# Walking toy robot with a moving picture in its face

**Who and why**
- For children from four up, sold as a gift in toy shops.
- It should entertain the moment it is switched on: it walks, a lit scene moves across its face and its chest flashes in colour.

**Volume and cost**
- 50,000 a year.
- Works cost: 9 euros at most, without cells and packing.
- We are plastics moulders with a small press and wire room. A mould may have two side slides at most. Assembly is by hand, and soldering stays on separate benches, off the closing line.

**Size and mass**
- At most 250 mm high, 190 mm wide and 130 mm deep, with arms hanging and feet anywhere in their travel.
- At most 700 g with cells.

**Performance**
- Walks forward on a hard indoor floor at 25 mm/s or more.
- The scene repeats every 5 to 10 seconds.
- Runs on two C cells (IEC R14, up to 26.2 mm across and 50 mm long), 3 V.
- Draws 2.4 W at most, walking with all lights on.
- One control stops everything; another turns off only the lights.
- The arms are posed by hand and stay where they are put.

**Abuse and safety**
- A child will hold a foot while the robot runs. Nothing may break or overheat, and it must walk on when released.
- Where moving limbs enter the body, no gap may admit a 5 mm probe.
- The cells are reached only with a tool, and the fastener stays with the lid.
- A cell put in the wrong way round must pass no current.
- EN 71-1 and EN IEC 62115 apply.

The designer's answer:

**What the walk asks for**

I start with the feet. At 700 g the robot weighs 7 N, and I allow 3 N to push it along. With a foot stroke of 16 mm, a crank of 8 mm throw needs 3 N × 8 mm = 24 mN m. Two feet in opposite phase advance the body by up to 32 mm a turn, so 25 mm/s needs about 47 rpm.

True stepping is the first option. My estimate puts the centre of mass 108 mm up, and the inner edge of each foot is 11.5 mm from the middle. The body would have to lean atan(11.5/108) = 6 degrees at every step, balanced on one foot, where a knock tips it over. I keep both feet on the floor instead. Each slides on two wheels that roll forward and lock backward, so one foot holds while the other goes ahead.

The wheels are 18 mm across with 24 ratchet teeth, so a foot can roll back π × 18/24 = 2.4 mm before it locks. Thirteen whole teeth a turn give 30.6 mm. The pawls fall by their own weight and need no springs. Ribbed rubber tyres give the grip.

**One motor for feet and picture**

The power limit settles the drive. Two bulbs, rated 0.2 A at 2.5 V, take at least 1.2 W at 3 V, and the motor takes about 0.4 A walking, another 1.2 W. That is all of the 2.4 W. A second motor of this type for the picture would add 0.84 W even idling at 0.28 A.

The picture could be an electronic display, but a display and its board don't suit a 9 euro toy. A printed film turning round a bulb does the job. On a flat disc, a scene 62 mm tall needs 2 × (62 + 4) = 132 mm across with a small hub. Arms and side plates take 63 mm of the 190 mm width, which leaves 127 mm. A drum 51 mm across, lying crosswise in the head, takes the lamp inside it, and the light spreads the picture over the same height on its way to the curved screen.

The motor gives 2 mN m at 5,030 rpm. Three spur stages, 4 × 4 × 5 = 80:1, bring that to 63 rpm. At 60 percent efficiency the crank gets 0.096 N m. I count on 0.09, nearly four times the walking load. Ten teeth on the east crank drive an 87-tooth idler and the drum's 68-tooth gear: 6.8:1, one turn of the film in 6.5 s. I prefer gears to a belt here because nothing has to be tensioned.

**A foot held by a child**

Without a clutch, the motor's 9.8 mN m stall torque would become 0.0098 × 80 × 0.6 = 0.47 N m, or 59 N at the foot. A fuse alone would protect the motor, but the toy would then stand dead until the fuse cooled. So the last gear turns loose on the shaft, and a spring presses it on to twelve 45 degree ridges. The spring is compressed 1.4 mm at 7 N/mm, about 10 N. At 7.7 mm radius and a friction coefficient of 0.15 it holds 10 × 7.7 × 1.35 = 0.10 N m. On the crests the force is 15 N, and it clicks over at 0.16 N m.

At mid-stroke that caps the foot force at 0.16/0.008 = 20 N. Nearer the ends the lever shortens: 30 degrees from dead centre the force can reach 40 N, though only 1.1 mm of stroke is left there. The crank pin overhangs, and at the shaft's flats the lever is 11.2 mm: 224 N mm on 4.8 mm³ gives 47 MPa at mid-stroke, and 40 N gives up to 93 MPa. Twist, fatigue and the notch at the flat's shoulder come on top, so the headed wire isn't yet shown to hold. The shaft runs in two sintered bushes, 4 mm bore by 3 mm long. The nearer one carries about 25 N at mid-stroke, or 2 MPa, and twice that at 40 N.

A jammed rotor is a separate case. It draws 3 V/1.9 ohm = 1.6 A, and the motor's own resettable fuse trips by 1.3 A. A second fuse, holding 1.2 A, guards the whole supply against shorts.

**Body, cells and limbs**

A left and right split would run a seam through the face and chest. I split the body front and rear, on the plane of the crankshaft and drum. The two shells then close round the gearbox tubes, the drum supports and the shoulders, and take the ends of the guide rods.

The cells could lower the centre of mass if they stood in the feet, but their leads would flex 63 × 60 = 3,780 times an hour. They stand side by side in the back, behind the 42 mm deep gearbox. Their weight falls over the rear wheels, which I put in the heels.

Each leg slides on two 2.5 mm steel rods. It enters the body as a pair of posts and a thin plate, through slots 4.6 and 3.6 mm wide. A flat pin on the leg swings a side plate about the shoulder, 99 mm above, through 4.6 degrees each way. It moves the arm along without a drive of its own. A wave washer compressed 0.6 mm at 25 N/mm gives 15 N. With friction of 0.2 at 5.6 mm that is 17 mN m, against about 12 mN m for a 20 g arm with its mass 60 mm out.

**Materials and moulds**

At 50,000 a year the plastic pieces are injection moulded, except the film and the switch plate, which are cut from sheet. Shells, limbs and gearbox are ABS, which takes tapping screws and cement, and a chrome finish on the chest panel. Cranks, wheels, pawls and all gears but the drum's are acetal, which runs on steel with little or no grease. Shell walls are 1.5 mm.

Cost decides where I share tools. One leg mould serves both sides, with the leg turned half round; so does one crank mould, teeth included, though only the east teeth work. Both compound gears are the same. The leg needs two slides, for its guide bores and windows. The shaft is headed wire, the rods are cut wire, the contacts stamped spring steel.

Motor, bulbs, switches, fuses, plugs and screws are bought. The chest bulb flashes by itself, which saves a circuit board.

**Wiring and assembly**

No lead enters a limb, and none is fixed to the front shell, because the gearbox carries the chest lamp. Rear shell, drive and picture lamp are soldered on their benches and meet at two keyed plugs, one with three poles and one with two.

The gearbox is closed first. The feet are tied to it by their crank screws and lower rods, so the whole walking unit can be tried on the bench. It drops into the rear shell lying on its back. Upper rods, arms and drum follow, then the front shell and five screws. The same five screws open it for service.

The battery door hooks in at the top and closes with one M3 screw, which a clip keeps in the door. Shoulders beside each plus contact admit only the cell's pip, so a reversed cell stops 1.2 mm short.

**Check against the brief**

- Size: met. 224.3 mm over the taller control, 164.6 mm over the cuffs, under 120 mm deep with feet and hanging arms at both ends of travel.
- Mass: I budget 550 g, and a tally of the pieces comes nearer 630 g. Both are under 700 g; to be weighed.
- Speed: 32 mm/s at 3 V. If every half stroke lost a whole tooth, it would still make 2 × (16 − 2.4) × 63/60 = 29 mm/s. Met on paper; tired cells are to be tested.
- Scene: met at 3 V, 6.5 s at 63 rpm and 5.2 s even at the motor's idling speed.
- Cells and power: two C cells fit. The power limit isn't shown to be met: 0.8 A × 3 V = 2.4 W leaves no margin, and with the full 3 V across them the bulbs take about a tenth more, 2.5 W in all. Bulbs of lower current must go in before release, and the draw is to be measured.
- Controls: met. The orange one stops everything, the black one only the lamps.
- Arms: hold by calculation; friction to be tested.
- Held foot: the clutch limits the load at mid-stroke, and the motor runs on at peaks of about 1 A. Still open: the load near the ends of the stroke must be worked out for shaft, cranks and legs before release, then tested together with the motor's heating.
- Limb gaps: met, 4.6 mm at the widest.
- Cell access and reversed cell: met.
- EN 71-1 and EN IEC 62115: to be tested.
- Mould slides and soldering: met, two slides at most and plugs on the closing line.
- Cost: not costed, so the 9 euros stay unproven until pieces, moulds and handwork are priced. The shared moulds, single motor, printed film and flashing bulb serve it.

The weak spots are my own trades. The bulbs take half the current. With the cells high in the back, the front wheels carry only about 41 percent of the weight on the flat, and less uphill. The ratchet's coarse teeth cost some of each stride.

design.py (build123d, millimetres) builds the pieces and their assembly, and ends with product, the parts list, where each made piece names the folder of its shop programs. Part 1 of 3:

FILE: design.py
import functools
import math

from build123d import *


X, Y, Z = "XYZ"
SIDES = (1, -1)  # east (+x, the robot's own left) and west
WALL = 1.5
DRAFT = 0.6  # ribs, bosses and bores
SHELL_DRAFT = 2
SCREW_D, SCREW_L, PILOT, SCREW_CLEAR, BOSS_D, WELL_D = 2.6, 8, 2.1, 2.9, 5.5, 5.3
KEEPER_L, KEEPER_D = 6, 7  # washer-head screws keep the legs and the idler on their pins

# Housing: a front and a rear shell that meet at y = 0
BODY_HALF, CROWN_Z, CROWN_R = 51, 218.2, 300
TEMPLE_Z, TEMPLE_R, HEAD_CORNER = 166, 160, 12.5
TRUNK_Z, SKIRT_Z, SKIRT_HALF, SKIRT_Y = 71, 62.5, 48.4, -40
CHANNEL = [(16.5, SKIRT_Z), (20.5, 67), (40.3, 67), (43.3, SKIRT_Z)]  # raised floor over each leg
CHEST_Y, CHEST_Z, CHEST_HALF = -43, 124.8, 29.8
SHELF_Y, BROW_Y, CHEEK_Y, FRONT_CORNER = -57, -56.3, -52.8, 5
CHEEK_Z, CHEEK_X, NOTCH_Z, NOTCH_X = 169.8, 39.4, 157.8, 28.3
SCREEN_Y, SCREEN_WALL, SCREEN_STEP = -15, 1.5, 0.1
SCREEN_RELIEF = (31, 0.6)  # in the middle of its lower edge
SCREEN_ROWS = [(-14, 55.6), (0, 54.2), (12, 53.8), (25, 54.6), (38, 56.2), (51, 57.9), (64, 59.7), (76, 60.7), (86, 60.5)]  # degrees above the shoulder, reach
OPENING_HALF, OPENING_Y, OPENING_Z = 39.6, -32, (150, 212)  # where the drum looks into the screen
EAR_X, EAR_Z, EAR_D, EAR_FRONT, EAR_REAR, EAR_SLATS, EAR_PITCH = 44.7, 194.5, 29.6, -8.5, 14.5, 9, 2.7
EAR_EDGE, BROW_EDGE = 0.9, 0.9
BACK_Y, NAPE_Z = 42, 177
PACK_HALF, PACK_Y, PACK_Z, PACK_CHAMFER = 31, 47, (73, 217.1), 7
KEEL_Z, KEEL_D, KEEL_Y = 56.5, 9.6, 8.5
CASE_SCREWS = [(41, 143), (-41, 143), (52, EAR_Z), (-52, EAR_Z), (0, KEEL_Z)]
SPIGOT, SCREW_SEAT = 2, 3.6  # front bosses reach into the rear shell's wells
SHOULDER_Z = 159

# Chest panel and lenses, about the panel's middle
PANEL_FACE, PANEL_HALF_W, PANEL_HALF_H, PANEL_WALL, PANEL_FLANGE = -14, 41.2, 29.5, 1.2, 45.5
PANEL_SCREW_X = 37.2
LENS_PITCH, LENS_W, LENS_H, LENS_ROW, LENS_D, LENS_PROUD, LENS_BEVEL = 17.7, 11.3, 19.4, 18, 10.2, 5.2, 1.2
LENS_X = [LENS_PITCH * (k - 1.5) for k in range(4)]
LENS_PEGS = [(5.2, 5.8), (-5.2, -5.8)]
BARRELS, BARREL_X, BARREL_PITCH, STUDS, STUD_X, STUD_PITCH = 10, 40.7, 5.8, 11, 36.2, 4.5
CIRCUIT_DOMES = [(-1, 22, 3.6), (-1, 18.2, 3), (-1, 15.4, 2), (-1, -12.4, 3.2), (-1, -17.8, 3.4), (-1, -21.6, 3), (-1, -25, 3),
                 (0, 26, 2.8), (0, 23.3, 2.2), (0, 20.6, 2), (0, -1, 3.2), (0, -18.7, 3.6), (0, -22.7, 3.2),
                 (1, 22.2, 4), (1, 4.2, 4), (1, -0.6, 3.4), (1, -7.4, 3), (1, -23.6, 2.4), (1, -26.1, 2.2)]  # column, height, diameter
CIRCUIT_DOTS = [(-15, 5.3), (-4.2, 5), (-2.3, 5), (-3.9, -4.6), (-5, -6.4), (-2.9, -6.4)]
CIRCUIT_BARS = [(-17.7, 11.4, 2, 5, 1.4), (-17.7, -15.1, 2, 5, 1.1), (-17.7, -1.6, 4.2, 10.5, 4.5), (-16, 5.3, 4.4, 2.8, 0.6), (-20, -5.9, 4.6, 2.4, 0.8),
                (0, 14, 3.6, 5, 4), (0.7, 8, 2.6, 9, 1.8), (-0.3, 17.4, 5.2, 1.4, 1.5), (-0.4, 3.2, 5.6, 1.4, 1.5), (0, -6.2, 2.2, 9, 1.6), (2.8, -6.4, 4.4, 1.4, 0.9),
                (0, -15, 2, 5, 1.2), (0, -25, 2, 3, 1), (17.7, 16.2, 3.8, 7.5, 4.5), (17.7, 9, 2.4, 9, 1.7), (17.7, -7.6, 2.2, 7, 1), (17.7, -16.8, 4.4, 10.5, 4.5)]  # x, z, width, length, height
REFLECTOR_DEPTH, REFLECTOR_HOLE, LIGHT_HALF = 12.5, 14, (31.5, 22)

# Side plates and arms, about the shoulder
PLATE_IN, PLATE_OUT, PLATE_PROUD = 51.4, 60.3, 63
PLATE_R, PLATE_SPREAD, KNEE_Z, PLATE_FOOT = 20.5, 10, -41, (21, -95.5)
BLOCK = [(30, -110), (30, -77.5), (13, -68)]  # the raised foot of the plate
PLATE_RIVETS, PLATE_FINS, FIN_BADGE = (15.3, -80.5), (16, -58), [(-4.2, -3.5), (4.2, -3.5), (0, 8)]
SLEEVE_D, SLEEVE_END, JOURNAL_D, JOURNAL_END, WELL_BORE = 13, 49.6, 9.4, 49, 5
RETAINER_D, RETAINER_T, KEY_R, KEY_HOLE = 16.5, 1.2, 3.9, 1.3  # a pip on the journal keys the retainer
WASHER_D, WASHER_T, WASHER_FREE = (9.6, 12.8), 0.15, 1.2  # three waves, pressed to half their free height
ARM_IN, ARM_OUT, ARM_R, ARM_WALL, UPPER_ARM, ELBOW_BEND = 63.4, 78.3, 16.3, 1.8, 37.6, 58
DISC_D, DISC_RIBS, DISC_PITCH = 19, 8, 2.3
HAND_MID, CUFF, CUFF_HALF, CUFF_OUT = -3.7, (21, 36.5), 19.3, 82.3  # along and across the forearm, from the elbow
KNUCKLE, FINGERTIP, HAND_HALF, HAND_OUT, TIP_OUT, TIP_IN, FINGER = 41.5, 62, 17, 81.2, 76.3, 66.3, 11.2
ARM_POSE = {1: 3, -1: 0}

# Feet, about the middle of each on the floor
FOOT_X, BOOT_HALF, BOOT_Z, BOOT_DRAFT = 36, 24.5, 57.5, 1.2
TOE, INSTEP_Y, RIM_Z = -55.5, -27.5, 17
BOOT_PROFILE = [(TOE, RIM_Z), (-52.3, RIM_Z), (-35, 3.2), (0, 11), (2, 11), (29, 4.2), (41, RIM_Z), (43.5, RIM_Z), (24, BOOT_Z), (INSTEP_Y, BOOT_Z)]
TOE_RIBS, TOE_RIB_PITCH, TOE_RIB_END = 5, 2.3, -32
WEDGE_Z, WEDGE_PROUD, WEDGE_HALF = (28.8, 44), 9.5, (7.7, 15.2)
NOZZLE_Z, NOZZLE_PROUD = (41.7, 47.5, 53.3), 4.3
DIAL, DIAL_D, DIAL_TEETH = (1, 42), 21, 18
SOLE_HALF, SOLE_Z, NOSE_HALF, TONGUE_HALF = 22.9, 3.5, 10.5, 6.1
SOLE_SHIFT = 1.3  # the sole goes on this far forward and slides back over the tongue
WHEEL_D, RIM_D, TYRE_BORE, TYRE_W, HUB_HALF, HUB_PLAY = 18, 13, 12.6, 6, 7, 0.25
TREAD_X, TREAD = 1.3, (0.5, 0.3)  # two grooves round each tyre
BEAD_D, BEAD_W = 14.6, 1.6  # round the middle of the rim, in a groove of the tyre
WHEEL_Y = (-35, 32.5)  # the rear wheels stand in the heels, right under the cells' weight
PAWL_AT, PAWL_TURN, PAWL_LIFT, PAWL_STOP_D = (10, 11), 35, 15, 2.4  # pivot as seen from the wheel, which is then turned forward with its pawl
RATCHET_TEETH, RATCHET_R, RATCHET_X = 24, (5.5, 6.3), 4
PIN_D, AXLE_L, AXLE_TUBE_D, WIRE_CHAMFER, TANG_PINS = 2, 40, 4.4, 0.3, [(-9, 51), (9, 51)]

# Legs and their drive
CRANK_Z, THROW, CRANK_PIN_D, CRANK_X, CRANK_PIN_END, CRANK_POSE = 81, 8, 5.2, (30.4, 38, 40.5), 43.3, 105
BUSH_BORE, BUSH_D, BUSH_L, BUSH_PLAY = 4, 7, 3, 0.05  # DIN 1850 sintered bush, bore G7; the running clearance comes off the shaft
SHAFT_D, SHAFT_L, SHAFT_GRIP = BUSH_BORE - BUSH_PLAY, 80, 0.04
SHAFT_FLAT, SHAFT_FLAT_X = 1.4, 30.8  # a flat on each end sets the cranks half a turn apart, and its shoulder stops them
NECK_POST, NECK_HALF, LEG_PLATE, NECK_WINDOW, SLOT_PLAY = (19, 22), 21, (41, 43), (66.2, 69.5), 0.8
ROD_D, ROD_L, ROD_Y, RODS = 2.5, 78, 1.3, [(27, 72.2), (39.4, 97.5)]
LEG_PIN_Z, LEG_PIN_D, LEG_PIN_T, LEG_PIN_X, FORK_T = 60, 7, 3.4, (50.7, 55), 3  # the pin is flat above and below, and bare between its web and its head
MODULE, PINION, WHEEL, CRANK_WHEEL, SHIFT = 0.5, 10, 40, 50, 0.35  # 4 x 4 x 5 = 80 to 1
STAGES = [(15.05, 150), (12.55, 70), (12.55, 25)]  # from the crank to the motor: centre distance, direction
BOX_X, BOX_SEAM, BOX_SCREWS = (-7.5, 9.5), 0, [(-21, 71.5), (9.5, 114)]
BOX_PROFILE = [(15.4, 65.6, 12), (15.4, 125, 10), (-6, 125, 3), (-26.5, 105, 6), (-26.5, 65.6, 4)]
SADDLE_X, BOX_TUBE_D, BOX_TUBE_END = 13, 10.2, 30  # the cranks keep the bushes in
CHEEKS, CHEEKS_Z, ROD_GRIP, ROD_KNURL = (2.2, 3.9), 69.2, 0.02, 11  # two webs under each tube grip the knurled middle of the lower rod, so that gearbox and legs are one unit
COMPOUND_X, COMPOUND_W, GEAR_W, CRANK_GEAR_X, GEAR_PIN_L, GEAR_PLAY = (-2, -5.2), 9.3, 2.5, (1.9, 7.2), 18, 0.2
PINION_X, PINION_W = -5.4, 3.6
MOTOR_D, MOTOR_FLATS, MOTOR_L, MOTOR_BOSS = 24.2, 18.3, 27, 6.2
MOTOR_TAG, MOTOR_SHAFT, MOTOR_FLAT = (5.5, 7), 2, 0.7  # the flat's distance from the axis

# Overload clutch: a spring pushes the loose crank gear on to the ridges of a dog that is fast on the shaft.
# 7 N/mm gives 10 N seated and 15 N on the crests; on 45 degree flanks at 7.7 mm it holds 0.10 N m and clicks over at 0.16, either way round.
COLLAR_X, COLLAR_D, LAND_D, KNURL_D = (-9, -8), 7.2, 5, 4.2
GEAR_HUB_X, CLUTCH_X, CLUTCH_HUB_D, DOG_T = 0.2, 4.1, 7.6, 1.6
RIDGES, RIDGE_R, RIDGE_H, RIDGE_CREST = 12, (6, 9.4), 0.75, 0.4
SPRING_WIRE, SPRING_D, SPRING_COILS, SPRING_FREE = 0.9, 7.1, 4, 9.6

DRUM_Z, DRUM_D, DRUM_X, DRUM_WALL, DRUM_FLANGE, DRUM_LAND = 182, 51, (-37.5, 31.5), 1.2, 53, 3
DRUM_BARS, BAR_R, BAR_D = 3, 22.9, 3.5
FILM_T, FILM_LAP, FILM_TAPE, FILM_PLAY = 0.2, 14, 0.15, 0.2  # the lap in degrees, with double-sided tape in it
DRUM_RIB_X, STUB_D, CARRIER_D, CARRIER_END = 40.9, 5, 15.6, -10.5
PICTURE_MODULE, IDLER, DRUM_GEAR, DRUM_GEAR_W = 0.8, 87, 68, 3  # from the teeth on the east crank, 6.8 to 1
IDLER_X, IDLER_HUB_X, IDLER_PIN_D, IDLER_SPOKES = (31, 35), 23, 5.6, 6
HOLDER_D, HOLDER_L, HOLDER_SEAT, CAP_D = 12, 13, 12.1, 9.5  # E10 lamp cap
BRACKET_Y = (-25.5, -23.1)  # the gearbox carries the chest lamp, so that no lead goes to the front shell
COMB_Y, COMB_Z, COMB_X = 39.6, 183, (-8.5, 8.5, 14)  # three leads are clipped behind the drum
CLIP_Y, CLIP_Z, CLIP_X = 13, 163, (-46.5, -43.5)
SOCKET_X, SOCKET_Z, SOCKET_H, SOCKET_L, POLE_PITCH, PLUG_PROUD = {3: -13.6, 2: -22.3}, 130, 4.8, 7.6, 2, 2.5  # JST PH, by the number of poles

# Battery bay for two IEC R14 (C) cells, 48.6 to 50 long with a pip of 1.5 by 7.5 at most
CELL_D, CELL_L, CELL_X, CELL_Z = 26.2, 50, 13.6, 118
BAY_HALF, BAY_FLOOR, CELL_LIFT = 27.3, 17.9, 2.2
SCOOP_W, SCOOP_L, SCOOP_FLOOR = 16, 11.5, 17  # for a fingertip, at the plus end of each cell
DOOR_HALF, DOOR_Z, DOOR_SCREW_Z, HOOK_X = 29, (77.5, 165), 83, 19
DOOR_SCREW_D, DOOR_SCREW_L, DOOR_GROOVE, CLIP_SIZE = 3, 8, (1.55, 2.6), (2.3, 6, 0.6)  # DIN 6799 clip: groove, outside, thickness
INSERT_D, INSERT_L, CLIP_RECESS = 4, 4, 1.4

# Slide-in contacts, from the floor of the bay up its end wall
STRIP_T, STRIP_R, STRIP_GAP, TAG_W, TAG_L = 0.35, 1.4, 0.6, 3, 7
MINUS_W, MINUS_H, MINUS_LIP, MINUS_STOP = 18, 28.5, 7.3, 2.4  # the cell lands on the lips 0.6 after its place, before the leaf can take a set
LEAF_W, LEAF_ROOT, LEAF_ANGLE, LEAF_L, LEAF_TIP, LEAF_FREE = 8, 26, 12, 14.2, (30, 2), 12  # free, the leaf leans LEAF_FREE degrees further
PLUS_W, PLUS_H, PLUS_FOOT, PLUS_LEAD, PLUS_SHOULDER = 8.8, 17.6, (12, 9), (35, 1.8), 1.2  # only a pip gets past the shoulders to the plate
BARB_W, BARB_ROOT, BARB_ANGLE, BARB_L, ROOT_FLAT = 3, 1.2, 7, 5.5, 0.5
LINK_Y, GUIDE_HALF = (12, 16.6), 10.6

# Controls
SWITCH_X, SWITCH_Y, SWITCH_Z, SWITCH_SIZE = 8.5, 25.5, 205.6, (6, 12, 5.5)
SWITCH_THROW, SWITCH_PINS, LEVER, LEVER_TOP = 3, 4, 2, 214.3
KNOB, KNOB_TOP = (4.4, 5.4), {1: 224.3, -1: 222.8}  # orange and black
KNOB_FOOT, KNOB_FOOT_Z = 5.9, (211.5, 215.6)  # the switch plate holds the foot captive
LABEL, LABEL_R, LABEL_T = (28, 19), 1, 1
LEAD_D = 1  # 26 AWG hook-up wire


def sin(degrees):
    return math.sin(math.radians(degrees))


def cos(degrees):
    return math.cos(math.radians(degrees))


def tan(degrees):
    return math.tan(math.radians(degrees))


def polar(r, degrees, about=(0, 0)):
    return about[0] + r * cos(degrees), about[1] + r * sin(degrees)


def swung(point, degrees, about):
    """A point given from about, turned round it."""
    return polar(point[1], degrees + 90, polar(point[0], degrees, about))


SECOND_GEAR = polar(*STAGES[0], (0, CRANK_Z))
FIRST_GEAR = polar(*STAGES[1], SECOND_GEAR)
MOTOR_AT = polar(*STAGES[2], FIRST_GEAR)
LEG_POSE = {s: s * THROW * cos(CRANK_POSE) for s in SIDES}
INSTEP = math.degrees(math.atan2(INSTEP_Y - TOE, BOOT_Z - RIM_Z))
IDLER_Z = CRANK_Z + PICTURE_MODULE * (PINION + IDLER) / 2 + 0.1
CELL_Y = BAY_FLOOR + CELL_LIFT + CELL_D / 2
LEAF_RISE = LEAF_L * sin(LEAF_ANGLE) + (2 * STRIP_R + STRIP_T) * (1 - cos(LEAF_ANGLE))  # of its crest, over the plate
BAY_L = CELL_L + LEAF_RISE + 2 * STRIP_T - 2 * (LEAF_ROOT - LEAF_L) * tan(DRAFT)  # at the floor
BAY_BACK = BAY_FLOOR - WALL
BARB_TIP = BARB_ROOT + ROOT_FLAT + BARB_L + 0.25
KNOB_SLOT = (KNOB[0] + 0.4, KNOB[1] + SWITCH_THROW + 1)
STRIDE = int(4 * THROW * RATCHET_TEETH / (math.pi * WHEEL_D)) * math.pi * WHEEL_D / RATCHET_TEETH  # whole ratchet teeth for each turn of the crank


# Sketches

def polygon(corners, inset=0):
    """Corners are (u, v) or (u, v, radius); inset moves the whole outline inward."""
    area = sum(a[0] * b[1] - a[1] * b[0] for a, b in zip(corners, [*corners[1:], corners[0]]))
    corners = list(corners if area > 0 else corners[::-1])
    points = []
    for a, b, c in zip([corners[-1], *corners], corners, [*corners[1:], corners[0]]):
        n, m = (Vector(p[1] - q[1], q[0] - p[0]).normalized() for p, q in ((a, b), (b, c)))
        points.append(Vector(b[:2]) + (n + m) * (inset / (1 + n.dot(m))))
    with BuildSketch() as sketch:
        Polygon(*points, align=None)
        for corner, point in zip(corners, points):
            if len(corner) > 2 and corner[2] > 1.9 * inset:
                fillet(sketch.vertices().sort_by_distance(point)[0], corner[2] - inset)
    return sketch.face()


def rectangle(u0, u1, v0, v1, r=0, inset=0):
    return polygon([(u, v, r) if r else (u, v) for u, v in ((u0, v0), (u1, v0), (u1, v1), (u0, v1))], inset)


def centred(at, w, h, r=0):
    return rectangle(at[0] - w / 2, at[0] + w / 2, at[1] - h / 2, at[1] + h / 2, r)


def slot(a, b, width):
    with BuildSketch() as sketch:
        SlotCenterPoint((Vector(a) + Vector(b)) / 2, b, width)
    return sketch.face()


def ring(outer, inner):
    return Face(Wire.make_circle(outer), [Wire.make_circle(inner)])


def both_sides(corners):
    """The right half of an outline, with its mirror image."""
    return [*corners, *((-c[0], *c[1:]) for c in corners[::-1] if c[0])]


def gear_outline(teeth, module=MODULE):
    """Involute teeth at 20 degrees; the smaller of each pair is shifted out and the larger in."""
    shift = SHIFT if teeth in (PINION, DRUM_GEAR) else -SHIFT
    pitch = module * teeth / 2
    base, tip, root = pitch * cos(20), pitch + module * (1 + shift), pitch - module * (1.25 - shift)
    involute = lambda angle: math.tan(angle) - angle
    half = lambda r: math.degrees((math.pi / 2 + 2 * shift * tan(20) - 0.06) / teeth + involute(math.radians(20)) - involute(math.acos(min(base / r, 1))))
    flank = [max(base, root), (max(base, root) + tip) / 2, tip]
    with BuildSketch() as sketch:
        with BuildLine():
            edges = []
            for k in range(teeth):
                at = 360 * k / teeth
                rise, fall = ([Vector(polar(r, at + way * half(r))) for r in flank] for way in (-1, 1))
                edges += [Edge.make_three_point_arc(*rise), Edge.make_line(rise[2], fall[2]), Edge.make_three_point_arc(*fall)]
                gap = [polar(r, at + turn) for r, turn in ((flank[0], half(root)), (root, half(root)), (root, 360 / teeth - half(root)), (flank[0], 360 / teeth - half(root)))]
                edges += [Edge.make_line(p, q) for p, q in zip(gap, gap[1:]) if p != q]
            add(edges)
        make_face()
    return sketch.face()


def head_half_width(z):
    return BODY_HALF - TEMPLE_R + math.sqrt(TEMPLE_R**2 - max(z - TEMPLE_Z, 0) ** 2)


def trunk_outline(inset=0):
    with BuildSketch() as sketch:
        with Locations((0, CROWN_Z - CROWN_R)):
            Circle(CROWN_R - inset)
        with BuildLine():
            for s in SIDES:
                centre = Vector(s * (BODY_HALF - TEMPLE_R), TEMPLE_Z)
                arc = [centre + Vector(s * cos(a), sin(a)) * (TEMPLE_R - inset) for a in (0, 11, 22)]
                ThreePointArc(*arc)
                Polyline((0, TRUNK_Z + inset), (s * (BODY_HALF - inset), TRUNK_Z + inset), arc[0])
                Line(arc[2], (0, arc[2].Y))
        make_face(mode=Mode.INTERSECT)
        fillet([v for v in sketch.vertices() if v.Y > EAR_Z and abs(v.X) > 1], HEAD_CORNER - inset)
    return sketch.face()


def skirt_outline(inset=0):
    return polygon(both_sides([*CHANNEL, (SKIRT_HALF, SKIRT_Z, 1.5), (SKIRT_HALF, TRUNK_Z + 6)]), inset)


def window_outline(grow=0):
    """What the screen takes out of the front shell."""
    return polygon(both_sides([(NOTCH_X, NOTCH_Z), (CHEEK_X, CHEEK_Z), (70, CHEEK_Z), (70, 240)]), -grow)


# Features

def plane(axis, at):
    """Sketch plane square to an axis: (y, z) on X, (x, z) on Y, (x, y) on Z."""
    return {X: Plane.YZ.offset(at), Y: Plane.XZ.offset(-at), Z: Plane.XY.offset(at)}[axis]


def along(axis, length):
    return Vector([length * (axis == a) for a in (X, Y, Z)])


def prism(sketch, axis, start, end, taper=0):
    """The sketch extruded from start to end, narrowing by the taper."""
    way = along(axis, end - start)
    solid = Solid.extrude(plane(axis, start) * sketch, way)
    walls = [f for f in solid.faces() if abs(f.normal_at().dot(way.normalized())) < 0.5]
    return solid.draft(walls, Plane(along(axis, start), z_dir=way), taper) if taper else solid


def post(at, d, axis, start, end, taper=0):
    """A round boss or core pin of diameter d at its start."""
    seat, length = Plane(plane(axis, start).from_local_coords(at), z_dir=along(axis, end - start)), abs(end - start)
    return Solid.make_cone(d / 2, d / 2 - length * tan(taper), length, seat) if taper else Solid.make_cylinder(d / 2, length, seat)


def turned(profile, axis=Z):
    """A body of revolution from (radius, distance along the axis) corners."""
    radial = along(Y if axis == X else X, 1)
    seat = Plane((0, 0, 0), x_dir=radial, z_dir=radial.cross(along(axis, 1)))
    return Solid.revolve(seat * polygon(profile), 360, Axis((0, 0, 0), along(axis, 1)))


def drilled(at, d, axis, start, end, taper=0, lead=0.3):
    """A hole with a lead-in at its start."""
    way = math.copysign(1, end - start)
    return post(at, d, axis, start, end, taper).fuse(post(at, d + 2 * lead, axis, start, start + way * (lead + 0.1), 45))


def dome(at, d, y):
    """A rivet head that stands out toward -y."""
    return Solid.make_sphere(0.52 * d, Plane((at[0], y + 0.12 * d, at[1]), z_dir=(0, -1, 0)), angle1=0)


def cut(*tools):
    add(list(tools), mode=Mode.SUBTRACT)


def keep(tool):
    add(tool, mode=Mode.INTERSECT)


# Housing

def ears(end, inset):
    r = EAR_D / 2 - inset
    rim = (r - abs(end) * tan(SHELL_DRAFT), end, *([] if inset else [EAR_EDGE]))
    return [Pos(s * EAR_X, 0, EAR_Z) * turned([(0, 0), (r, 0), rim, (0, end)], Y) for s in SIDES]


@functools.cache
def front_body(inset=0):
    top, bottom = CHEST_Z + CHEST_HALF, CHEST_Z - CHEST_HALF
    profile = [(9, 60), (SKIRT_Y + 7.5, 60), (SHELF_Y, bottom - 0.3), (CHEST_Y, bottom), (CHEST_Y, top), (BROW_Y, top + 0.3),
               (CHEEK_Y + 3.5, CHEEK_Z + 15), (CHEEK_Y + 3.5, 240), (9, 240)]
    with BuildPart() as body:
        add(prism(trunk_outline(inset), Y, 0, -60, SHELL_DRAFT))
        keep(prism(polygon(profile, inset), X, -60, 60))
        cut(prism(window_outline(inset), Y, SCREEN_Y + inset, -70, -DRAFT))
        corners = [e for e in body.edges() if abs(e.center().X) > 45 and e.center().Y < CHEST_Y - 2 and e.bounding_box().size.Z > 8]
        fillet(corners, FRONT_CORNER - inset)
        if not inset:
            fillet([e for e in body.edges() if e.center().Z > NOTCH_Z - 1 and e.center().Y < CHEEK_Y + 2 and abs(e.center().X) < CHEEK_X + 3], BROW_EDGE)
        plan = both_sides([(SKIRT_HALF + 0.3, 9), (SKIRT_HALF + 0.3, SKIRT_Y + 4), (SKIRT_HALF - 2, SKIRT_Y, 3)])
        add(prism(skirt_outline(inset), Y, 0, SKIRT_Y - 1, DRAFT) & prism(polygon(plan, inset), Z, 50, 90))
        add(ears(EAR_FRONT + 2 * inset, inset))
    return body.part


@functools.cache
def rear_body(inset=0):
    nape = CROWN_Z + 1 - NAPE_Z
    pack = both_sides([(PACK_HALF, PACK_Z[0]), (PACK_HALF, PACK_Z[1] - PACK_CHAMFER), (PACK_HALF - PACK_CHAMFER, PACK_Z[1])])
    with BuildPart() as body:
        add(prism(trunk_outline(inset), Y, 0, 60, SHELL_DRAFT))
        keep(prism(polygon([(-9, 50), (BACK_Y, 50), (BACK_Y, NAPE_Z + nape, BACK_Y - 1), (-9, NAPE_Z + nape)], inset), X, -60, 60))
        back = [f for f in body.faces() if f.normal_at().Y > 0.3]
        fillet([e for f in back for e in f.edges() if e.center().Z > TRUNK_Z + 9 and sum(e in g.edges() for g in back) == 1], 3.5 - inset)
        add(prism(skirt_outline(inset), Y, 0, BACK_Y - inset, DRAFT))
        add(prism(polygon(pack, inset), Y, 0, PACK_Y - inset, SHELL_DRAFT))
        add(ears(EAR_REAR - inset, inset))
    return body.part


def seam_ribs(way, reach):
    """Saddles for gearbox, drum and lamp, and sockets for the guide rods; way is -1 in the front shell."""
    ribs = [prism(rectangle(s * SADDLE_X - 0.6, s * SADDLE_X + 0.6, SKIRT_Z, CRANK_Z + 7), Y, 0, reach, -DRAFT) for s in SIDES]
    ribs += [prism(rectangle(s * DRUM_RIB_X - 0.6, s * DRUM_RIB_X + 0.6, DRUM_Z - 11, DRUM_Z + 12), Y, 0, reach if way > 0 else SCREEN_Y, -DRAFT) for s in SIDES]
    mouth = way * (NECK_HALF + THROW + 2)
    ribs += [prism(centred((s * RODS[0][0], RODS[0][1] - 3), 2, 3), Y, mouth, way * PACK_Y, -DRAFT) for s in SIDES]
    return ribs + [post((s * x, z), ROD_D + 2.8, Y, mouth, way * PACK_Y, -DRAFT) for s in SIDES for x, z in RODS]


def leg_slots(way):
    """Two for each leg, both too narrow for a child's finger."""
    return [prism(rectangle(s * (a - SLOT_PLAY), s * (b + SLOT_PLAY), 55, TRUNK_Z), Y, 0, way * (NECK_HALF + THROW + SLOT_PLAY), DRAFT) for s in SIDES for a, b in (NECK_POST, LEG_PLATE)]


def shoulder_bores():
    return [post((0, SHOULDER_Z), SLEEVE_D + 0.3, X, s * (BODY_HALF - 3), s * (BODY_HALF + 1)) for s in SIDES]


def seam_seats(way):
    """Half of every bearing and slot that the two shells close between them."""
    cheeks = polygon(both_sides([(0, CHEEKS_Z - 0.4), (CHEEKS[1] + 0.1, CHEEKS_Z - 0.2), (CHEEKS[1] + 0.1, CRANK_Z)]))
    seats = [post((0, CRANK_Z), BOX_TUBE_D, X, -SADDLE_X - 2, SADDLE_X + 2), prism(cheeks, X, -SADDLE_X - 2, SADDLE_X + 2),
             post((0, DRUM_Z), STUB_D + 0.25, X, 39, 43), post((0, DRUM_Z), CARRIER_D, X, -43, -39)]
    seats += [drilled((s * x, z), ROD_D + 0.2, Y, way * (NECK_HALF + THROW + 2), ROD_Y + way * (ROD_L / 2 + 0.2), DRAFT / 2, 0.4) for s in SIDES for x, z in RODS]
    return seats + shoulder_bores() + leg_slots(way)


def keel_pocket(way):
    return prism(rectangle(-3, 3, KEEL_Z + 4, SKIRT_Z + 2), Y, 0, way * (KEEL_Y - WALL), DRAFT)


def keel(way):
    """The screw boss between the legs."""
    with BuildPart() as boss:
        add(prism(slot((0, KEEL_Z), (0, SKIRT_Z + 9), KEEL_D), Y, 0, way * KEEL_Y, DRAFT))
        keep(prism(rectangle(-9, 9, 40, SKIRT_Z + 1), Y, -20, 20))
    return boss.part


def drum_opening():
    return prism(rectangle(-OPENING_HALF, OPENING_HALF, *OPENING_Z, 8), Y, SCREEN_Y + 3, OPENING_Y, DRAFT)


def front_cores():
    """Cored from the front, behind the chest panel, so that the long bosses stay thin."""
    return [post(at, 3.8, Y, CHEST_Y - 1, -8, DRAFT) for at in CASE_SCREWS[:2]]


def make_front_housing():
    with BuildPart() as shell:
        add(front_body())
        cut(front_body(WALL))
        add([rib & front_body(WALL / 2) for rib in seam_ribs(-1, SHELF_Y)])
        add(keel(-1))
        cut(keel_pocket(-1))
        # Screw bosses
        add([post(at, BOSS_D, Y, SPIGOT, end, -DRAFT) for at, end in zip(CASE_SCREWS, [CHEST_Y + 1] * 2 + [EAR_FRONT + 2.5] * 2 + [-1])])
        cut(*[drilled(at, PILOT, Y, SPIGOT, SCREW_SEAT - SCREW_L - 1) for at in CASE_SCREWS], *front_cores())
        cut(*seam_seats(-1), drum_opening())
        # Chest: light opening, panel screws and the two side vents
        cut(prism(centred((0, CHEST_Z), *(2 * h for h in LIGHT_HALF), 3), Y, CHEST_Y - 1, CHEST_Y + WALL + 0.5),
            *[post((s * PANEL_SCREW_X, CHEST_Z), SCREW_CLEAR, Y, CHEST_Y - 1, CHEST_Y + WALL + 0.5) for s in SIDES],
            *[prism(centred((s * (PANEL_FLANGE + 1.1), CHEST_Z - 1), 2.4, 14), Y, CHEST_Y - 1, CHEST_Y + WALL + 0.5) for s in SIDES])
        # Lugs that locate the screen
        add([prism(centred((s * (head_half_width(z + 2) - SCREEN_WALL - 1.6), z), 1.4, 4), Y, SCREEN_Y + 0.5, SCREEN_Y - 2) for s in SIDES for z in (CHEEK_Z + 5, EAR_Z)])
        # Ear grilles
        head = prism(trunk_outline(-0.2), Y, 0, SCREEN_Y, SHELL_DRAFT)
        for s in SIDES:
            dish = post((s * EAR_X, EAR_Z), EAR_D - 3.6, Y, EAR_FRONT - 1, EAR_FRONT + 1.6, SHELL_DRAFT) - head
            slats = [prism(centred((s * EAR_X, EAR_Z + (k - EAR_SLATS // 2) * EAR_PITCH), EAR_D, 1.5), Y, EAR_FRONT + 1.7, EAR_FRONT + 0.6, 15) for k in range(EAR_SLATS)]
            cut(dish.cut(*slats))
    return shell.part


def bay(grow=0):
    return prism(rectangle(-BAY_HALF, BAY_HALF, CELL_Z - BAY_L / 2, CELL_Z + BAY_L / 2, 2, -grow), Y, BAY_FLOOR - grow, PACK_Y + 1, -DRAFT)


def bay_end(end, x=0):
    """On the upper (1) or lower end wall of the bay: y runs up the wall from the floor, z points to the cells."""
    return Pos(x, BAY_FLOOR, CELL_Z + end * BAY_L / 2) * Rot(0, 90 + 90 * end, 0) * Rot(-DRAFT, 0, 0)


def scoop(s, grow=0):
    """The east cell has its plus end up, the west one down."""
    corners = [(s * CELL_X + t * SCOOP_W / 2, CELL_Z + s * (BAY_L / 2 + reach), *r) for t, reach, *r in ((-1, -3), (1, -3), (1, SCOOP_L, 6), (-1, SCOOP_L, 6))]
    return prism(polygon(corners, -grow), Y, BAY_FLOOR + SCOOP_FLOOR - grow, PACK_Y + 1, -DRAFT)


def widening(half, start=-1, lean=DRAFT):
    """Between two faces beside a contact, which part toward the mouth of the bay."""
    return prism(polygon(both_sides([(half, start), (half + 40 * tan(lean), start + 40)])), Z, -2, 4)


def contact_guides(side, plate_w, lip):
    """Two guides of that side outline, whose lips hold the edges of a plate to the wall."""
    gap = polygon([(-1, -1), (40, -1), (40, STRIP_T + 0.1 + 40 * tan(2 * DRAFT)), (-1, STRIP_T + 0.1)])
    block = prism(polygon(side), X, -GUIDE_HALF, GUIDE_HALF) & widening(GUIDE_HALF - 0.1, lean=-DRAFT)
    return block.cut(widening(lip), widening(plate_w / 2 + 0.1) & prism(gap, X, -GUIDE_HALF, GUIDE_HALF))


def minus_guides():
    face = STRIP_T + MINUS_STOP
    return contact_guides([(-0.5, -0.5), (22, -0.5), (22, 1.9), (15, face), (-0.5, face)], MINUS_W, MINUS_LIP)


def plus_guides():
    face, mouth = STRIP_T + PLUS_SHOULDER, PACK_Y - BAY_FLOOR - 0.3
    guides = contact_guides([(-0.5, -0.5), (mouth, -0.5), (mouth, 0), (mouth - 3.5, face), (-0.5, face)], PLUS_FOOT[0], PLUS_W / 2 + 0.1)
    return guides - widening(PLUS_FOOT[0] / 2 + 0.3, PLUS_FOOT[1])


def barb_notches():
    """Through floor and end wall: each passes a solder tag and catches a barb."""
    notch = prism(rectangle(-BARB_W / 2 - 0.7, BARB_W / 2 + 0.7, -WALL - 0.5, 1), Y, -WALL - 1, BARB_TIP + 0.1, 2 * DRAFT)
    return [bay_end(end, s * CELL_X) * notch for end in SIDES for s in SIDES]


def polarity_marks():
    bars = [centred((s * CELL_X, CELL_Z + t * 15), 7, 1.4) for s in SIDES for t in SIDES]
    bars += [centred((s * CELL_X, CELL_Z + s * 15), 1.4, 7) for s in SIDES]
    return [prism(bar, Y, BAY_FLOOR - 0.2, BAY_FLOOR + 0.5) for bar in bars]


def socket_width(poles):
    return POLE_PITCH * poles + 1.9


def screw_wells():
    return [post(at, WELL_D, Y, SCREW_SEAT, end, -DRAFT) for at, end in zip(CASE_SCREWS, [BACK_Y + 1] * 2 + [EAR_REAR + 1] * 2 + [KEEL_Y + 1])]


def knob_slots():
    return [prism(centred((s * SWITCH_X, SWITCH_Y), KNOB_FOOT + 0.4, KNOB_SLOT[1]), Z, LEVER_TOP - 0.5, CROWN_Z + 1) for s in SIDES]


def make_rear_housing():
    inside = rear_body(WALL / 2)
    with BuildPart() as shell:
        add(rear_body())
        cut(rear_body(WALL))
        add([rib & inside for rib in seam_ribs(1, PACK_Y)])
        add(keel(1))
        cut(keel_pocket(1))
        # Screw wells
        add([post(at, WELL_D + 2.7, Y, 0, end, -DRAFT) for at, end in zip(CASE_SCREWS, [BACK_Y - 1] * 2 + [EAR_REAR - 1] * 2)])
        cut(*screw_wells(), *[drilled(at, BOSS_D + 0.2, Y, 0, SPIGOT, lead=0.2) for at in CASE_SCREWS], *[post(at, SCREW_CLEAR, Y, 1, SCREW_SEAT + 1) for at in CASE_SCREWS])
        cut(*seam_seats(1))
        # Battery bay with saddles, guides for the contacts, finger scoops and polarity marks
        add([room & inside for room in (bay(WALL), *(scoop(s, WALL) for s in SIDES))])
        cut(bay())
        link_room = prism(rectangle(-7.6, 7.6, CELL_Z - BAY_L, CELL_Z), Y, BAY_FLOOR + LINK_Y[0] - 0.4, PACK_Y + 1, -DRAFT)
        for s in SIDES:
            saddle = prism(centred((0, CELL_Z + s * 8), 2 * BAY_HALF + 1, 1.3), Y, BAY_FLOOR - 0.5, BAY_FLOOR + 7, DRAFT)
            add(saddle.cut(*[post((t * CELL_X, CELL_Y), CELL_D + 0.1, Z, CELL_Z - 20, CELL_Z + 20) for t in SIDES]))
            add([(bay_end(s, s * CELL_X) * plus_guides()) - link_room, (bay_end(-s, s * CELL_X) * minus_guides()) - link_room])
        add(polarity_marks())
        # Boss for the door screw's insert, with room for its clip, and windows for the door's hooks
        door_screw, seat = (0, DOOR_SCREW_Z), PACK_Y - CLIP_RECESS
        add([post(door_screw, 2 * INSERT_D + 0.6, Y, seat - INSERT_L - 3.2, PACK_Y - 1, -DRAFT), post(door_screw, CLIP_SIZE[1] + 3.8, Y, seat - WALL, PACK_Y - 1)])
        add(prism(rectangle(-CELL_X / 2, 0, DOOR_SCREW_Z - 2, DOOR_SCREW_Z + 3.5), Y, seat - INSERT_L - 3.2, PACK_Y - 1, -DRAFT))
        cut(*[scoop(s) for s in SIDES], *barb_notches())
        cut(drilled(door_screw, INSERT_D, Y, seat, seat - INSERT_L - 2, lead=0.2), post(door_screw, CLIP_SIZE[1] + 0.8, Y, seat, PACK_Y + 1),
            *[prism(rectangle(s * HOOK_X - 4.2, s * HOOK_X + 4.2, DOOR_Z[1] - 4.9, DOOR_Z[1] + 0.3), Y, PACK_Y - WALL - 0.2, PACK_Y + 1) for s in SIDES])
        # Rack for the two sockets, on the back of the bay
        ends = SOCKET_X[2] - socket_width(2) / 2 - 1.3, SOCKET_X[3] + socket_width(3) / 2 + 1.3
        rack = prism(rectangle(*ends, SOCKET_Z - SOCKET_H / 2 - 1.3, SOCKET_Z + SOCKET_H / 2), Y, BAY_BACK + 0.5, BAY_BACK - 5, DRAFT)
        add(rack.cut(*[prism(centred((x, SOCKET_Z + 1), socket_width(n) + 0.05, SOCKET_H + 2.05), Y, BAY_BACK + 0.4, BAY_BACK - 6, -DRAFT) for n, x in SOCKET_X.items()]))
        # Stop behind the motor; gussets that brace the drum's ribs, and stop and key the lamp carrier
        add(prism(centred((BOX_X[0] - MOTOR_L - 1, MOTOR_AT[1]), 1.2, 8), Y, MOTOR_AT[0] + 6, BACK_Y - 1, -DRAFT))
        flange_room = prism(rectangle(-DRUM_RIB_X - 2.35, 0, 0, CARRIER_D / 2 + 0.7), Z, DRUM_Z - 2, DRUM_Z + 2)
        for s in SIDES:
            gusset = prism(rectangle(s * DRUM_RIB_X, s * BODY_HALF, DRUM_Z - 0.6, DRUM_Z + 0.6), Y, CARRIER_D / 2 - 1, PACK_Y, -DRAFT)
            add((gusset & inside) - flange_room)
        # Shelf for the two switches, hung from the roof, with a stop behind each
        front, rear = (SWITCH_Y + t * SWITCH_SIZE[1] / 2 for t in (-1, 1))
        add(prism(rectangle(-SWITCH_X - 4.7, SWITCH_X + 4.7, SWITCH_Z - 1.3, SWITCH_Z - 0.1), Y, front, PACK_Y - 1, -DRAFT))
        hangers = [s * SWITCH_X + t * (SWITCH_SIZE[0] / 2 + 0.8) for s in SIDES for t in SIDES]
        add([prism(rectangle(x - 0.5, x + 0.5, SWITCH_Z - 0.5, CROWN_Z), Y, front, PACK_Y - 1, -DRAFT) & inside for x in hangers])
        add([prism(centred((s * SWITCH_X, SWITCH_Z + 0.8), 1.2, 2.6), Y, rear, PACK_Y - 1, -DRAFT) for s in SIDES])
        cut(*[prism(centred((s * SWITCH_X, SWITCH_Z), 2.4, 6), Y, front - 1, rear - 0.5, DRAFT) for s in SIDES], *knob_slots())
        # Combs that hold the leads clear of the drum
        add(prism(rectangle(COMB_X[0] - 3, COMB_X[-1] + 3, COMB_Z - 0.5, COMB_Z + 0.5), Y, COMB_Y - 2.2, PACK_Y - 1, -DRAFT))
        add(prism(rectangle(-BODY_HALF, CLIP_X[1] + 2, CLIP_Z - 0.5, CLIP_Z + 0.5), Y, CLIP_Y - 2.2, PACK_Y, -DRAFT) & inside)
        for xs, y, z in ((COMB_X, COMB_Y, COMB_Z), (CLIP_X, CLIP_Y, CLIP_Z)):
            cut(*[prism(centred((x, z), LEAD_D, 3), Y, y - 3, y + 0.6) for x in xs])
    return shell.part


@functools.cache
def screen_body(inset=0):
    """Lofted through a fan of sections about the shoulder axis."""
    root, fullness, crown, steps = 6, 16, 1.9, 24
    sections = []
    for angle, reach in SCREEN_ROWS:
        points = []
        for k in range(-steps, steps + 1):
            bearing = 90 - 90 * k / steps
            scale_to_edge = (abs(cos(bearing)) ** fullness + abs(sin(bearing)) ** fullness) ** (-1 / fullness)
            u, v = scale_to_edge * cos(bearing), scale_to_edge * sin(bearing)
            r = root + (reach - inset - root - crown * u * u) * v
            y, z = -r * cos(angle), SHOULDER_Z + r * sin(angle)
            points.append(Vector(u * (head_half_width(z) - SCREEN_STEP - inset + y * tan(SHELL_DRAFT)), y, z))
        sections.append(Wire([Edge.make_spline(points, parameters=list(range(len(points)))), Edge.make_line(points[-1], points[0])]))
    return Solid.make_loft(sections)


def screen_window():
    return prism(window_outline(-0.05), Y, SCREEN_Y, -70, -DRAFT)


def make_screen():
    with BuildPart() as screen:
        add(screen_body() & screen_window())
        cut(screen_body(SCREEN_WALL))
        cut(prism(centred((0, NOTCH_Z), SCREEN_RELIEF[0], 2 * SCREEN_RELIEF[1]), Y, SHELF_Y, CHEST_Y))
    return screen.part


def make_battery_door():  # hooked in at the top and swung shut
    top = DOOR_Z[1]
    with BuildPart() as door:
        add(prism(rectangle(-DOOR_HALF, DOOR_HALF, *DOOR_Z, 3), Y, 0, WALL, SHELL_DRAFT))
        hook = [(0.5, top), (0.5, top - 1.5), (-2.8, top - 1.4), (-2.8, top + 2.4), (-2, top + 2.4), (-WALL - 0.05, top + 1.6), (-WALL - 0.05, top)]
        add([prism(polygon(hook), X, s * HOOK_X - 4, s * HOOK_X + 4) for s in SIDES])
        add([prism(centred((s * CELL_X, CELL_Z), 1.2, 30), Y, 0.2, CELL_Y + CELL_D / 2 - PACK_Y + 0.1) for s in SIDES])
        add([prism(centred((0, DOOR_SCREW_Z + 8 + 2.5 * k), 16, 1.2), Y, WALL - 0.2, WALL + 0.6, 15) for k in range(3)])
        cut(drilled((0, DOOR_SCREW_Z), DOOR_SCREW_D + 0.3, Y, WALL, -1))
    return door.part


# Chest

def panel_room():
    return prism(rectangle(-PANEL_HALF_W, PANEL_HALF_W, -PANEL_HALF_H, PANEL_HALF_H, 1.5, PANEL_WALL), Y, 0, PANEL_FACE + PANEL_WALL, DRAFT)


def make_chest_panel():
    back = PANEL_FACE + PANEL_WALL
    with BuildPart() as panel:
        add(prism(rectangle(-PANEL_HALF_W, PANEL_HALF_W, -PANEL_HALF_H, PANEL_HALF_H, 1.5), Y, 0, PANEL_FACE, DRAFT))
        add(prism(centred((0, 0), 2 * PANEL_FLANGE, 2 * PANEL_HALF_H - 0.6), Y, 0, -PANEL_WALL))
        # Barrels down each side, each ending in a stud, and a row of rivets beside them
        barrel = turned([(0, -0.5), (2.5, -0.5), (2.5, -2.5), (2.3, -2.9), (2.1, PANEL_FACE - 0.9), (1.15, PANEL_FACE - 1.6), (1.05, PANEL_FACE - 3.3), (0.6, PANEL_FACE - 3.7), (0, PANEL_FACE - 3.7)], Y)
        add([Pos(s * BARREL_X, 0, (k - (BARRELS - 1) / 2) * BARREL_PITCH) * barrel for s in SIDES for k in range(BARRELS)])
        add([dome((s * STUD_X, (k - STUDS // 2) * STUD_PITCH), 2.7, PANEL_FACE) for s in SIDES for k in range(STUDS)])
        add([prism(centred((0, s * (PANEL_HALF_H - 0.75)), 75, 1), Y, PANEL_FACE + 0.5, PANEL_FACE - 0.9) for s in SIDES])
        # Mock circuitry between the lens columns
        add([prism(centred((x, z), w, length, 0.3 * min(w, length) + 0.2), Y, PANEL_FACE + 0.2, PANEL_FACE - h, 12) for x, z, w, length, h in CIRCUIT_BARS])
        add([dome((column * LENS_PITCH, z), d, PANEL_FACE) for column, z, d in CIRCUIT_DOMES])
        add([post(at, 1.6, Y, PANEL_FACE + 0.2, PANEL_FACE - 1.2, 12) for at in CIRCUIT_DOTS])
        cut(panel_room())
        for x in LENS_X:
            cut(post((x, 0), LENS_D + 0.3, Y, back + 0.2, PANEL_FACE - 0.1), *[prism(centred((x, s * LENS_ROW), LENS_W + 0.3, LENS_H + 0.3), Y, back + 0.2, PANEL_FACE - 0.1) for s in SIDES])
        # Pegs for the lens strips and two screw bosses
        add([post((x + u, v), 2, Y, back - 0.2, back + 2.4) for x in LENS_X for u, v in LENS_PEGS])
        add([post((s * PANEL_SCREW_X, 0), 5, Y, 0, back - 0.2, -DRAFT) for s in SIDES])
        add([prism(centred((s * (PANEL_SCREW_X + 2.3), 0), 2, 2.5), Y, 0, back - 0.2, -DRAFT) for s in SIDES])
        cut(*[drilled((s * PANEL_SCREW_X, 0), PILOT + 0.1, Y, 0, -10, DRAFT) for s in SIDES])
    return panel.part


def lens_bodies(inset=0):
    tip = -PANEL_WALL - LENS_PROUD + inset
    start = PANEL_WALL if inset else 0
    bodies = [turned([(0, start), (LENS_D / 2 - inset, start), (LENS_D / 2 - 0.3 - inset, tip + 0.7), (LENS_D / 2 - 1 - inset, tip), (0, tip)], Y)]
    facets = both_sides([(LENS_W / 2, 4), (LENS_W / 2, 0), (LENS_W / 2 - 0.2, -PANEL_WALL - LENS_PROUD + 2), (LENS_W / 2 - 2.8, -PANEL_WALL - LENS_PROUD)])
    for s in SIDES:
        ends = prism(rectangle(-9, 9, s * LENS_ROW - LENS_H / 2, s * LENS_ROW + LENS_H / 2, inset=inset), Y, start, -9, SHELL_DRAFT)
        knee = LENS_BEVEL - PANEL_WALL - LENS_PROUD
        bevels = polygon([(knee + out, s * LENS_ROW + t * (LENS_H / 2 + out)) for t, out in ((1, 12), (1, -4), (-1, -4), (-1, 12))], inset)
        bodies.append(prism(polygon([c for c in facets if c[1]], inset), Z, -40, 40) & ends & prism(bevels, X, -9, 9))
    return bodies


def make_lens_strip():
    with BuildPart() as strip:
        add(prism(centred((0, 0), 15.2, 2 * LENS_ROW + LENS_H + 0.2, 0.5), Y, 0, PANEL_WALL))
        add(lens_bodies())
        cut(*lens_bodies(1.1), *[post(at, 2.1, Y, -1, PANEL_WALL + 1) for at in LENS_PEGS])
    return strip.part


def reflector_body(inset=0):
    with BuildPart() as body:
        loft([plane(Y, 0) * rectangle(-LIGHT_HALF[0], LIGHT_HALF[0], -LIGHT_HALF[1], LIGHT_HALF[1], 3, inset - 1.7),
              plane(Y, REFLECTOR_DEPTH + PANEL_WALL - inset * 0.7) * rectangle(-19, 19, -9.5, 9.5, 3, inset * 1.7 - 1.2)])
    return body.part


def make_reflector():
    with BuildPart() as tray:
        add(reflector_body())
        add(prism(slot((-PANEL_SCREW_X, 0), (PANEL_SCREW_X, 0), 8), Y, 0, PANEL_WALL))
        cut(reflector_body(1.7))
        cut(post((0, 0), REFLECTOR_HOLE, Y, 5, REFLECTOR_DEPTH + 4), *[post((s * PANEL_SCREW_X, 0), SCREW_CLEAR, Y, -1, 2) for s in SIDES])
    return tray.part


# Side plates and arms

@functools.cache
def plate_body(inset=0):
    apex = PLATE_R / sin(PLATE_SPREAD)
    outline = both_sides([(*PLATE_FOOT, 2.5), ((apex - KNEE_Z) * tan(PLATE_SPREAD), KNEE_Z), (0, apex, PLATE_R)])
    with BuildPart() as body:
        add(prism(polygon(outline, inset), X, PLATE_IN, PLATE_OUT - inset, SHELL_DRAFT))
        add(prism(polygon(outline, inset), X, PLATE_IN, PLATE_PROUD - inset, SHELL_DRAFT)
            & prism(polygon(both_sides(BLOCK), inset), X, PLATE_OUT - 2, PLATE_PROUD, 12))
        add(post((0, 0), 2 * (PLATE_R - 1.2 - inset), X, PLATE_OUT - 0.5 - inset, PLATE_OUT + 1.2 - inset, 15))
        add(post((0, 0), 2 * (PLATE_R - 2.8 - inset), X, PLATE_OUT - inset, PLATE_PROUD - inset, 15))
    return body.part

def hub_ribs(start):
    """Lead a knock on the hand from the shoulder's hub out to the side walls."""
    t, drop = 1.2, 17
    bars = [centred((0, 0), 60, t), centred((0, -drop), 60, t), rectangle(-t / 2, t / 2, -drop, 30)]
    return [prism(bar, X, start, start + 20, -DRAFT) for bar in bars]


def plate_bore():
    return post((0, 0), JOURNAL_D + 0.25, X, PLATE_PROUD + 1, SLEEVE_END - 1, DRAFT)


def make_side_plate_east():
    fork = LEG_PIN_Z - SHOULDER_Z
    with BuildPart() as plate:
        add(plate_body())
        cut(plate_body(WALL).cut(*hub_ribs(PLATE_IN)))
        # Sleeve that turns in the housing
        add([post((0, 0), SLEEVE_D + 1.4, X, PLATE_IN - 0.2, PLATE_PROUD - 1, -DRAFT), post((0, 0), SLEEVE_D, X, SLEEVE_END, PLATE_IN)])
        cut(plate_bore())
        # Fork that rides on the pin of the leg
        add(prism(polygon(both_sides([(LEG_PIN_D / 2 + 2.4, fork - 1.4, 0.6), (LEG_PIN_D / 2 + 7, PLATE_FOOT[1] + 1)])), X, PLATE_IN, PLATE_IN + FORK_T))
        jaw = LEG_PIN_D / 2 + 0.15
        cut(prism(polygon(both_sides([(jaw + 1, fork - 2.05), (jaw, fork - 1.05), (jaw, fork + 2.9, 0.8)])), X, PLATE_IN - 1, PLATE_IN + FORK_T + 1))
        # Two fins, each across a badge, two sunk rivets and an arrow
        for s in SIDES:
            y, z = s * PLATE_FINS[0], PLATE_FINS[1]
            add(prism(slot((y - 3, z), (y + 3, z), 2.2), X, PLATE_OUT - 0.2, PLATE_PROUD, 5))
            add(prism(polygon([(y + u, z + v) for u, v in FIN_BADGE]), X, PLATE_OUT - 0.2, PLATE_OUT + 0.8, 10))
            rivet = (s * PLATE_RIVETS[0], PLATE_RIVETS[1])
            add(post(rivet, 9.4, X, PLATE_PROUD - 0.5, PLATE_PROUD - 2.8, 10))
            cut(post(rivet, 7.8, X, PLATE_PROUD + 0.2, PLATE_PROUD - 1.5, 15))
            add(Pos(PLATE_PROUD - 1.5, *rivet) * Rot(0, 0, 90) * dome((0, 0), 3.6, 0))
        cut(prism(polygon([(-3.5, -82), (4.5, -82), (0.5, -73.5)]), X, PLATE_PROUD + 0.1, PLATE_PROUD - 0.4, 15))
    return plate.part


def make_side_plate_west():
    with BuildPart() as plate:
        add(make_side_plate_east())
        mirror(about=Plane.YZ, mode=Mode.REPLACE)
    return plate.part


FOREARM = Pos(0, 0, -UPPER_ARM) * Rot(-90 - ELBOW_BEND, 0, 0)  # y runs along the forearm


def hand_block(start, end, half, plan, inset):
    """A length of the forearm; plan gives its outer face as (x, distance from the elbow)."""
    block = prism(rectangle(start, end, -HAND_MID - half, -HAND_MID + half, 0 if inset else 1, inset), X, ARM_IN, CUFF_OUT + 1, 1.5)
    return FOREARM * (block & prism(polygon([(50, start - 9), *plan, (50, end + 9)], inset), Z, -40, 40))


def fist(start, inset):
    """From start to the fingertips; the back of the hand slopes in beyond the knuckles."""
    slope = (HAND_OUT - TIP_OUT) / (FINGERTIP - KNUCKLE)
    return hand_block(start, FINGERTIP, HAND_HALF, [(HAND_OUT, 20), (HAND_OUT, KNUCKLE), (TIP_OUT - 9 * slope, FINGERTIP + 9)], inset)


@functools.cache
def arm_body(inset=0):
    wrist = inset * 2
    with BuildPart() as body:
        add(prism(slot((0, 0), (0, -UPPER_ARM), 2 * (ARM_R - inset)), X, ARM_IN, ARM_OUT - inset * 1.2, 3))
        if not inset:
            fillet(body.faces().sort_by(Axis.X)[-1].edges(), 1)
        add(hand_block(5, CUFF[0] + 2 + wrist, 14.5, [(ARM_OUT - 3.5, -4), (ARM_OUT - 3.5, 40)], inset))
        add(hand_block(*CUFF, CUFF_HALF, [(CUFF_OUT - 14, CUFF[0] - 9), (CUFF_OUT, CUFF[0] + 5), (CUFF_OUT, CUFF[1] + 9)], inset))
        add(fist(CUFF[1] - 2 - wrist, inset))
    return body.part


def arm_well():
    return post((0, 0), WELL_BORE, X, CUFF_OUT, JOURNAL_END + 10, DRAFT)


def arm_pockets():
    """Hollows behind the ribbed discs and the block between them."""
    floor = ARM_OUT - 1.2 * ARM_WALL - 0.1
    return [*(post((0, z), DISC_D - 3.5, X, floor, ARM_OUT - 0.7, 10) for z in (0, -UPPER_ARM)), prism(centred((0, -UPPER_ARM / 2), 5.6, 10), X, floor, ARM_OUT + 1.6, 15)]


def palm_relief():
    return FOREARM * prism(polygon([(50, CUFF[1]), (ARM_IN, CUFF[1]), (TIP_IN, FINGERTIP + 1), (50, FINGERTIP + 1)]), Z, -25, 30)


def make_arm_east():
    sunk = ARM_OUT - 1.1
    with BuildPart() as arm:
        add(arm_body())
        # Sunk dumb-bell with a ribbed disc at shoulder and elbow
        cut(*[post((0, z), DISC_D + 2.2, X, ARM_OUT + 1, sunk, 3) for z in (0, -UPPER_ARM)], prism(centred((0, -UPPER_ARM / 2), 11.6, UPPER_ARM), X, ARM_OUT + 1, sunk, 3))
        ridge = [(ARM_OUT + 1.9 - 0.7 * (k % 2 == 0) - 0.012 * z * z, z) for k in range(-DISC_RIBS - 1, DISC_RIBS + 2) for z in [k * DISC_PITCH / 2]]
        disc = post((0, 0), DISC_D, X, sunk - 0.2, CUFF_OUT) & prism(polygon([(70, ridge[0][1]), *ridge, (70, ridge[-1][1])]), Y, -20, 20)
        add([Pos(0, 0, z) * disc for z in (0, -UPPER_ARM)])
        loft([plane(X, sunk - 0.2) * centred((0, -UPPER_ARM / 2), 9.4, 16), plane(X, ARM_OUT + 3.8) * centred((0, -UPPER_ARM / 2), 6, 7.5)])
        # Knuckle line and the grooves between the fingers
        skin = fist(CUFF[1] - 5, 0.7)
        grooves = [prism(rectangle(KNUCKLE + 1.5, FINGERTIP + 3, -HAND_MID + s * FINGER / 2 - 0.7, -HAND_MID + s * FINGER / 2 + 0.7), X, ARM_IN - 1, CUFF_OUT, -1.5) for s in SIDES]
        grooves.append(prism(rectangle(KNUCKLE - 0.8, KNUCKLE + 0.2, -30, 30), X, ARM_IN - 1, CUFF_OUT, -1))
        cut(*[FOREARM * groove - skin for groove in grooves])
        cut(arm_body(ARM_WALL).fuse(*arm_pockets()).cut(*hub_ribs(ARM_IN)))
        cut(palm_relief())
        # Journal
        add([post((0, 0), JOURNAL_D + 1.6, X, PLATE_PROUD, ARM_OUT, -DRAFT), post((0, 0), JOURNAL_D, X, PLATE_PROUD, JOURNAL_END, DRAFT)])
        add(post((0, KEY_R), KEY_HOLE - 0.2, X, JOURNAL_END, JOURNAL_END - 1, 3))
        cut(arm_well(), drilled((0, 0), PILOT, X, JOURNAL_END, JOURNAL_END + 8.6))
    return arm.part


def make_arm_west():
    with BuildPart() as arm:
        add(make_arm_east())
        mirror(about=Plane.YZ, mode=Mode.REPLACE)
    return arm.part


def make_retainer():
    with BuildPart() as washer:
        Cylinder(RETAINER_D / 2, RETAINER_T, align=(Align.CENTER, Align.CENTER, Align.MIN))
        Hole(SCREW_CLEAR / 2)
        with Locations((KEY_R, 0)):
            Hole(KEY_HOLE / 2)
    return washer.part


# Feet

def on_instep(z, proud=0):
    """(y, z) of a point that stands proud of the boot's sloping front."""
    return TOE + (z - RIM_Z) * tan(INSTEP) - proud / cos(INSTEP), z


def wedge(inset=0):
    side = [on_instep(WEDGE_Z[0]), on_instep(WEDGE_Z[1], WEDGE_PROUD), on_instep(BOOT_Z - 0.8, WEDGE_PROUD), (INSTEP_Y + 8, BOOT_Z - 0.8), (INSTEP_Y + 8, WEDGE_Z[0] - 4), (on_instep(WEDGE_Z[0])[0] + 0.2, WEDGE_Z[0] - 4)]
    spread = (WEDGE_HALF[1] - WEDGE_HALF[0]) / WEDGE_PROUD
    sunk = 4 if inset else 3
    facet = [(-9, -WEDGE_PROUD - 3), (WEDGE_HALF[0] - 3 * spread - 1.3 * inset, -WEDGE_PROUD - 3), (WEDGE_HALF[1] + sunk * spread - 1.3 * inset, sunk), (-9, sunk)]
    return prism(polygon(side, inset), X, 0, BOOT_HALF - 4, BOOT_DRAFT) & Pos(0, TOE, RIM_Z) * Rot(-INSTEP, 0, 0) * prism(polygon(facet), Z, -10, 70)


@functools.cache
def boot_room():
    """The hollow of a boot half, open at the bottom."""
    inner = on_instep(RIM_Z + 2, -WALL)
    corners = [(-52.9, RIM_Z - 0.3), (-40, 0), (36, 0), (41.7, RIM_Z - 0.3), (23, BOOT_Z - WALL), (on_instep(BOOT_Z - WALL, -WALL)[0], BOOT_Z - WALL), inner]
    with BuildPart() as room:
        add(prism(polygon(corners), X, 0, BOOT_HALF - WALL, BOOT_DRAFT))
        add(wedge(WALL) & prism(rectangle(-70, 0, WEDGE_Z[0] + 2, 70), X, 0, 30, BOOT_DRAFT))
        add(post(DIAL, 15, X, BOOT_HALF - WALL - 0.1, BOOT_HALF - 0.6, 15))
    return room.part


def boot_opening():
    return prism(rectangle(-13.2, 13.2, BOOT_Z - 4, BOOT_Z + 4), X, 0, HUB_HALF + HUB_PLAY + 0.15, DRAFT)


PAWL_PINS = [swung(PAWL_AT, PAWL_TURN, (y, WHEEL_D / 2)) for y in WHEEL_Y]
FOOT_PINS = [*((y, WHEEL_D / 2) for y in WHEEL_Y), *PAWL_PINS, *TANG_PINS]
PAWL_TIP = (0.15 - PAWL_AT[0], RATCHET_R[0] + 0.05 - PAWL_AT[1])
PAWL_BACK = [(-0.5, 2), (PAWL_TIP[0] + 1.5, PAWL_TIP[1] + 4)]


def pawl_stop(pivot):
    """Where a peg touches the back of the lifted pawl, so that it cannot flip over when the toy is upended."""
    root, end = map(Vector, PAWL_BACK)
    centre = root + (end - root) * 0.8 + (end - root).normalized().rotate(Axis.Z, -90) * (PAWL_STOP_D / 2 + 0.03)
    return swung((centre.X, centre.Y), PAWL_TURN - PAWL_LIFT, pivot)


def boot_blank(reach=BOOT_HALF):
    return prism(polygon([(*c, 2) if c[1] == BOOT_Z else c for c in BOOT_PROFILE]), X, 0, reach, BOOT_DRAFT)


def heel_relief():
    """The rear axle's tube ends inside the sole where it stands below the boot's side."""
    return post((WHEEL_Y[1], WHEEL_D / 2), AXLE_TUBE_D + 2, X, AXLE_L / 2 + 1.3, BOOT_HALF + 1) - boot_blank(BOOT_HALF + 2)
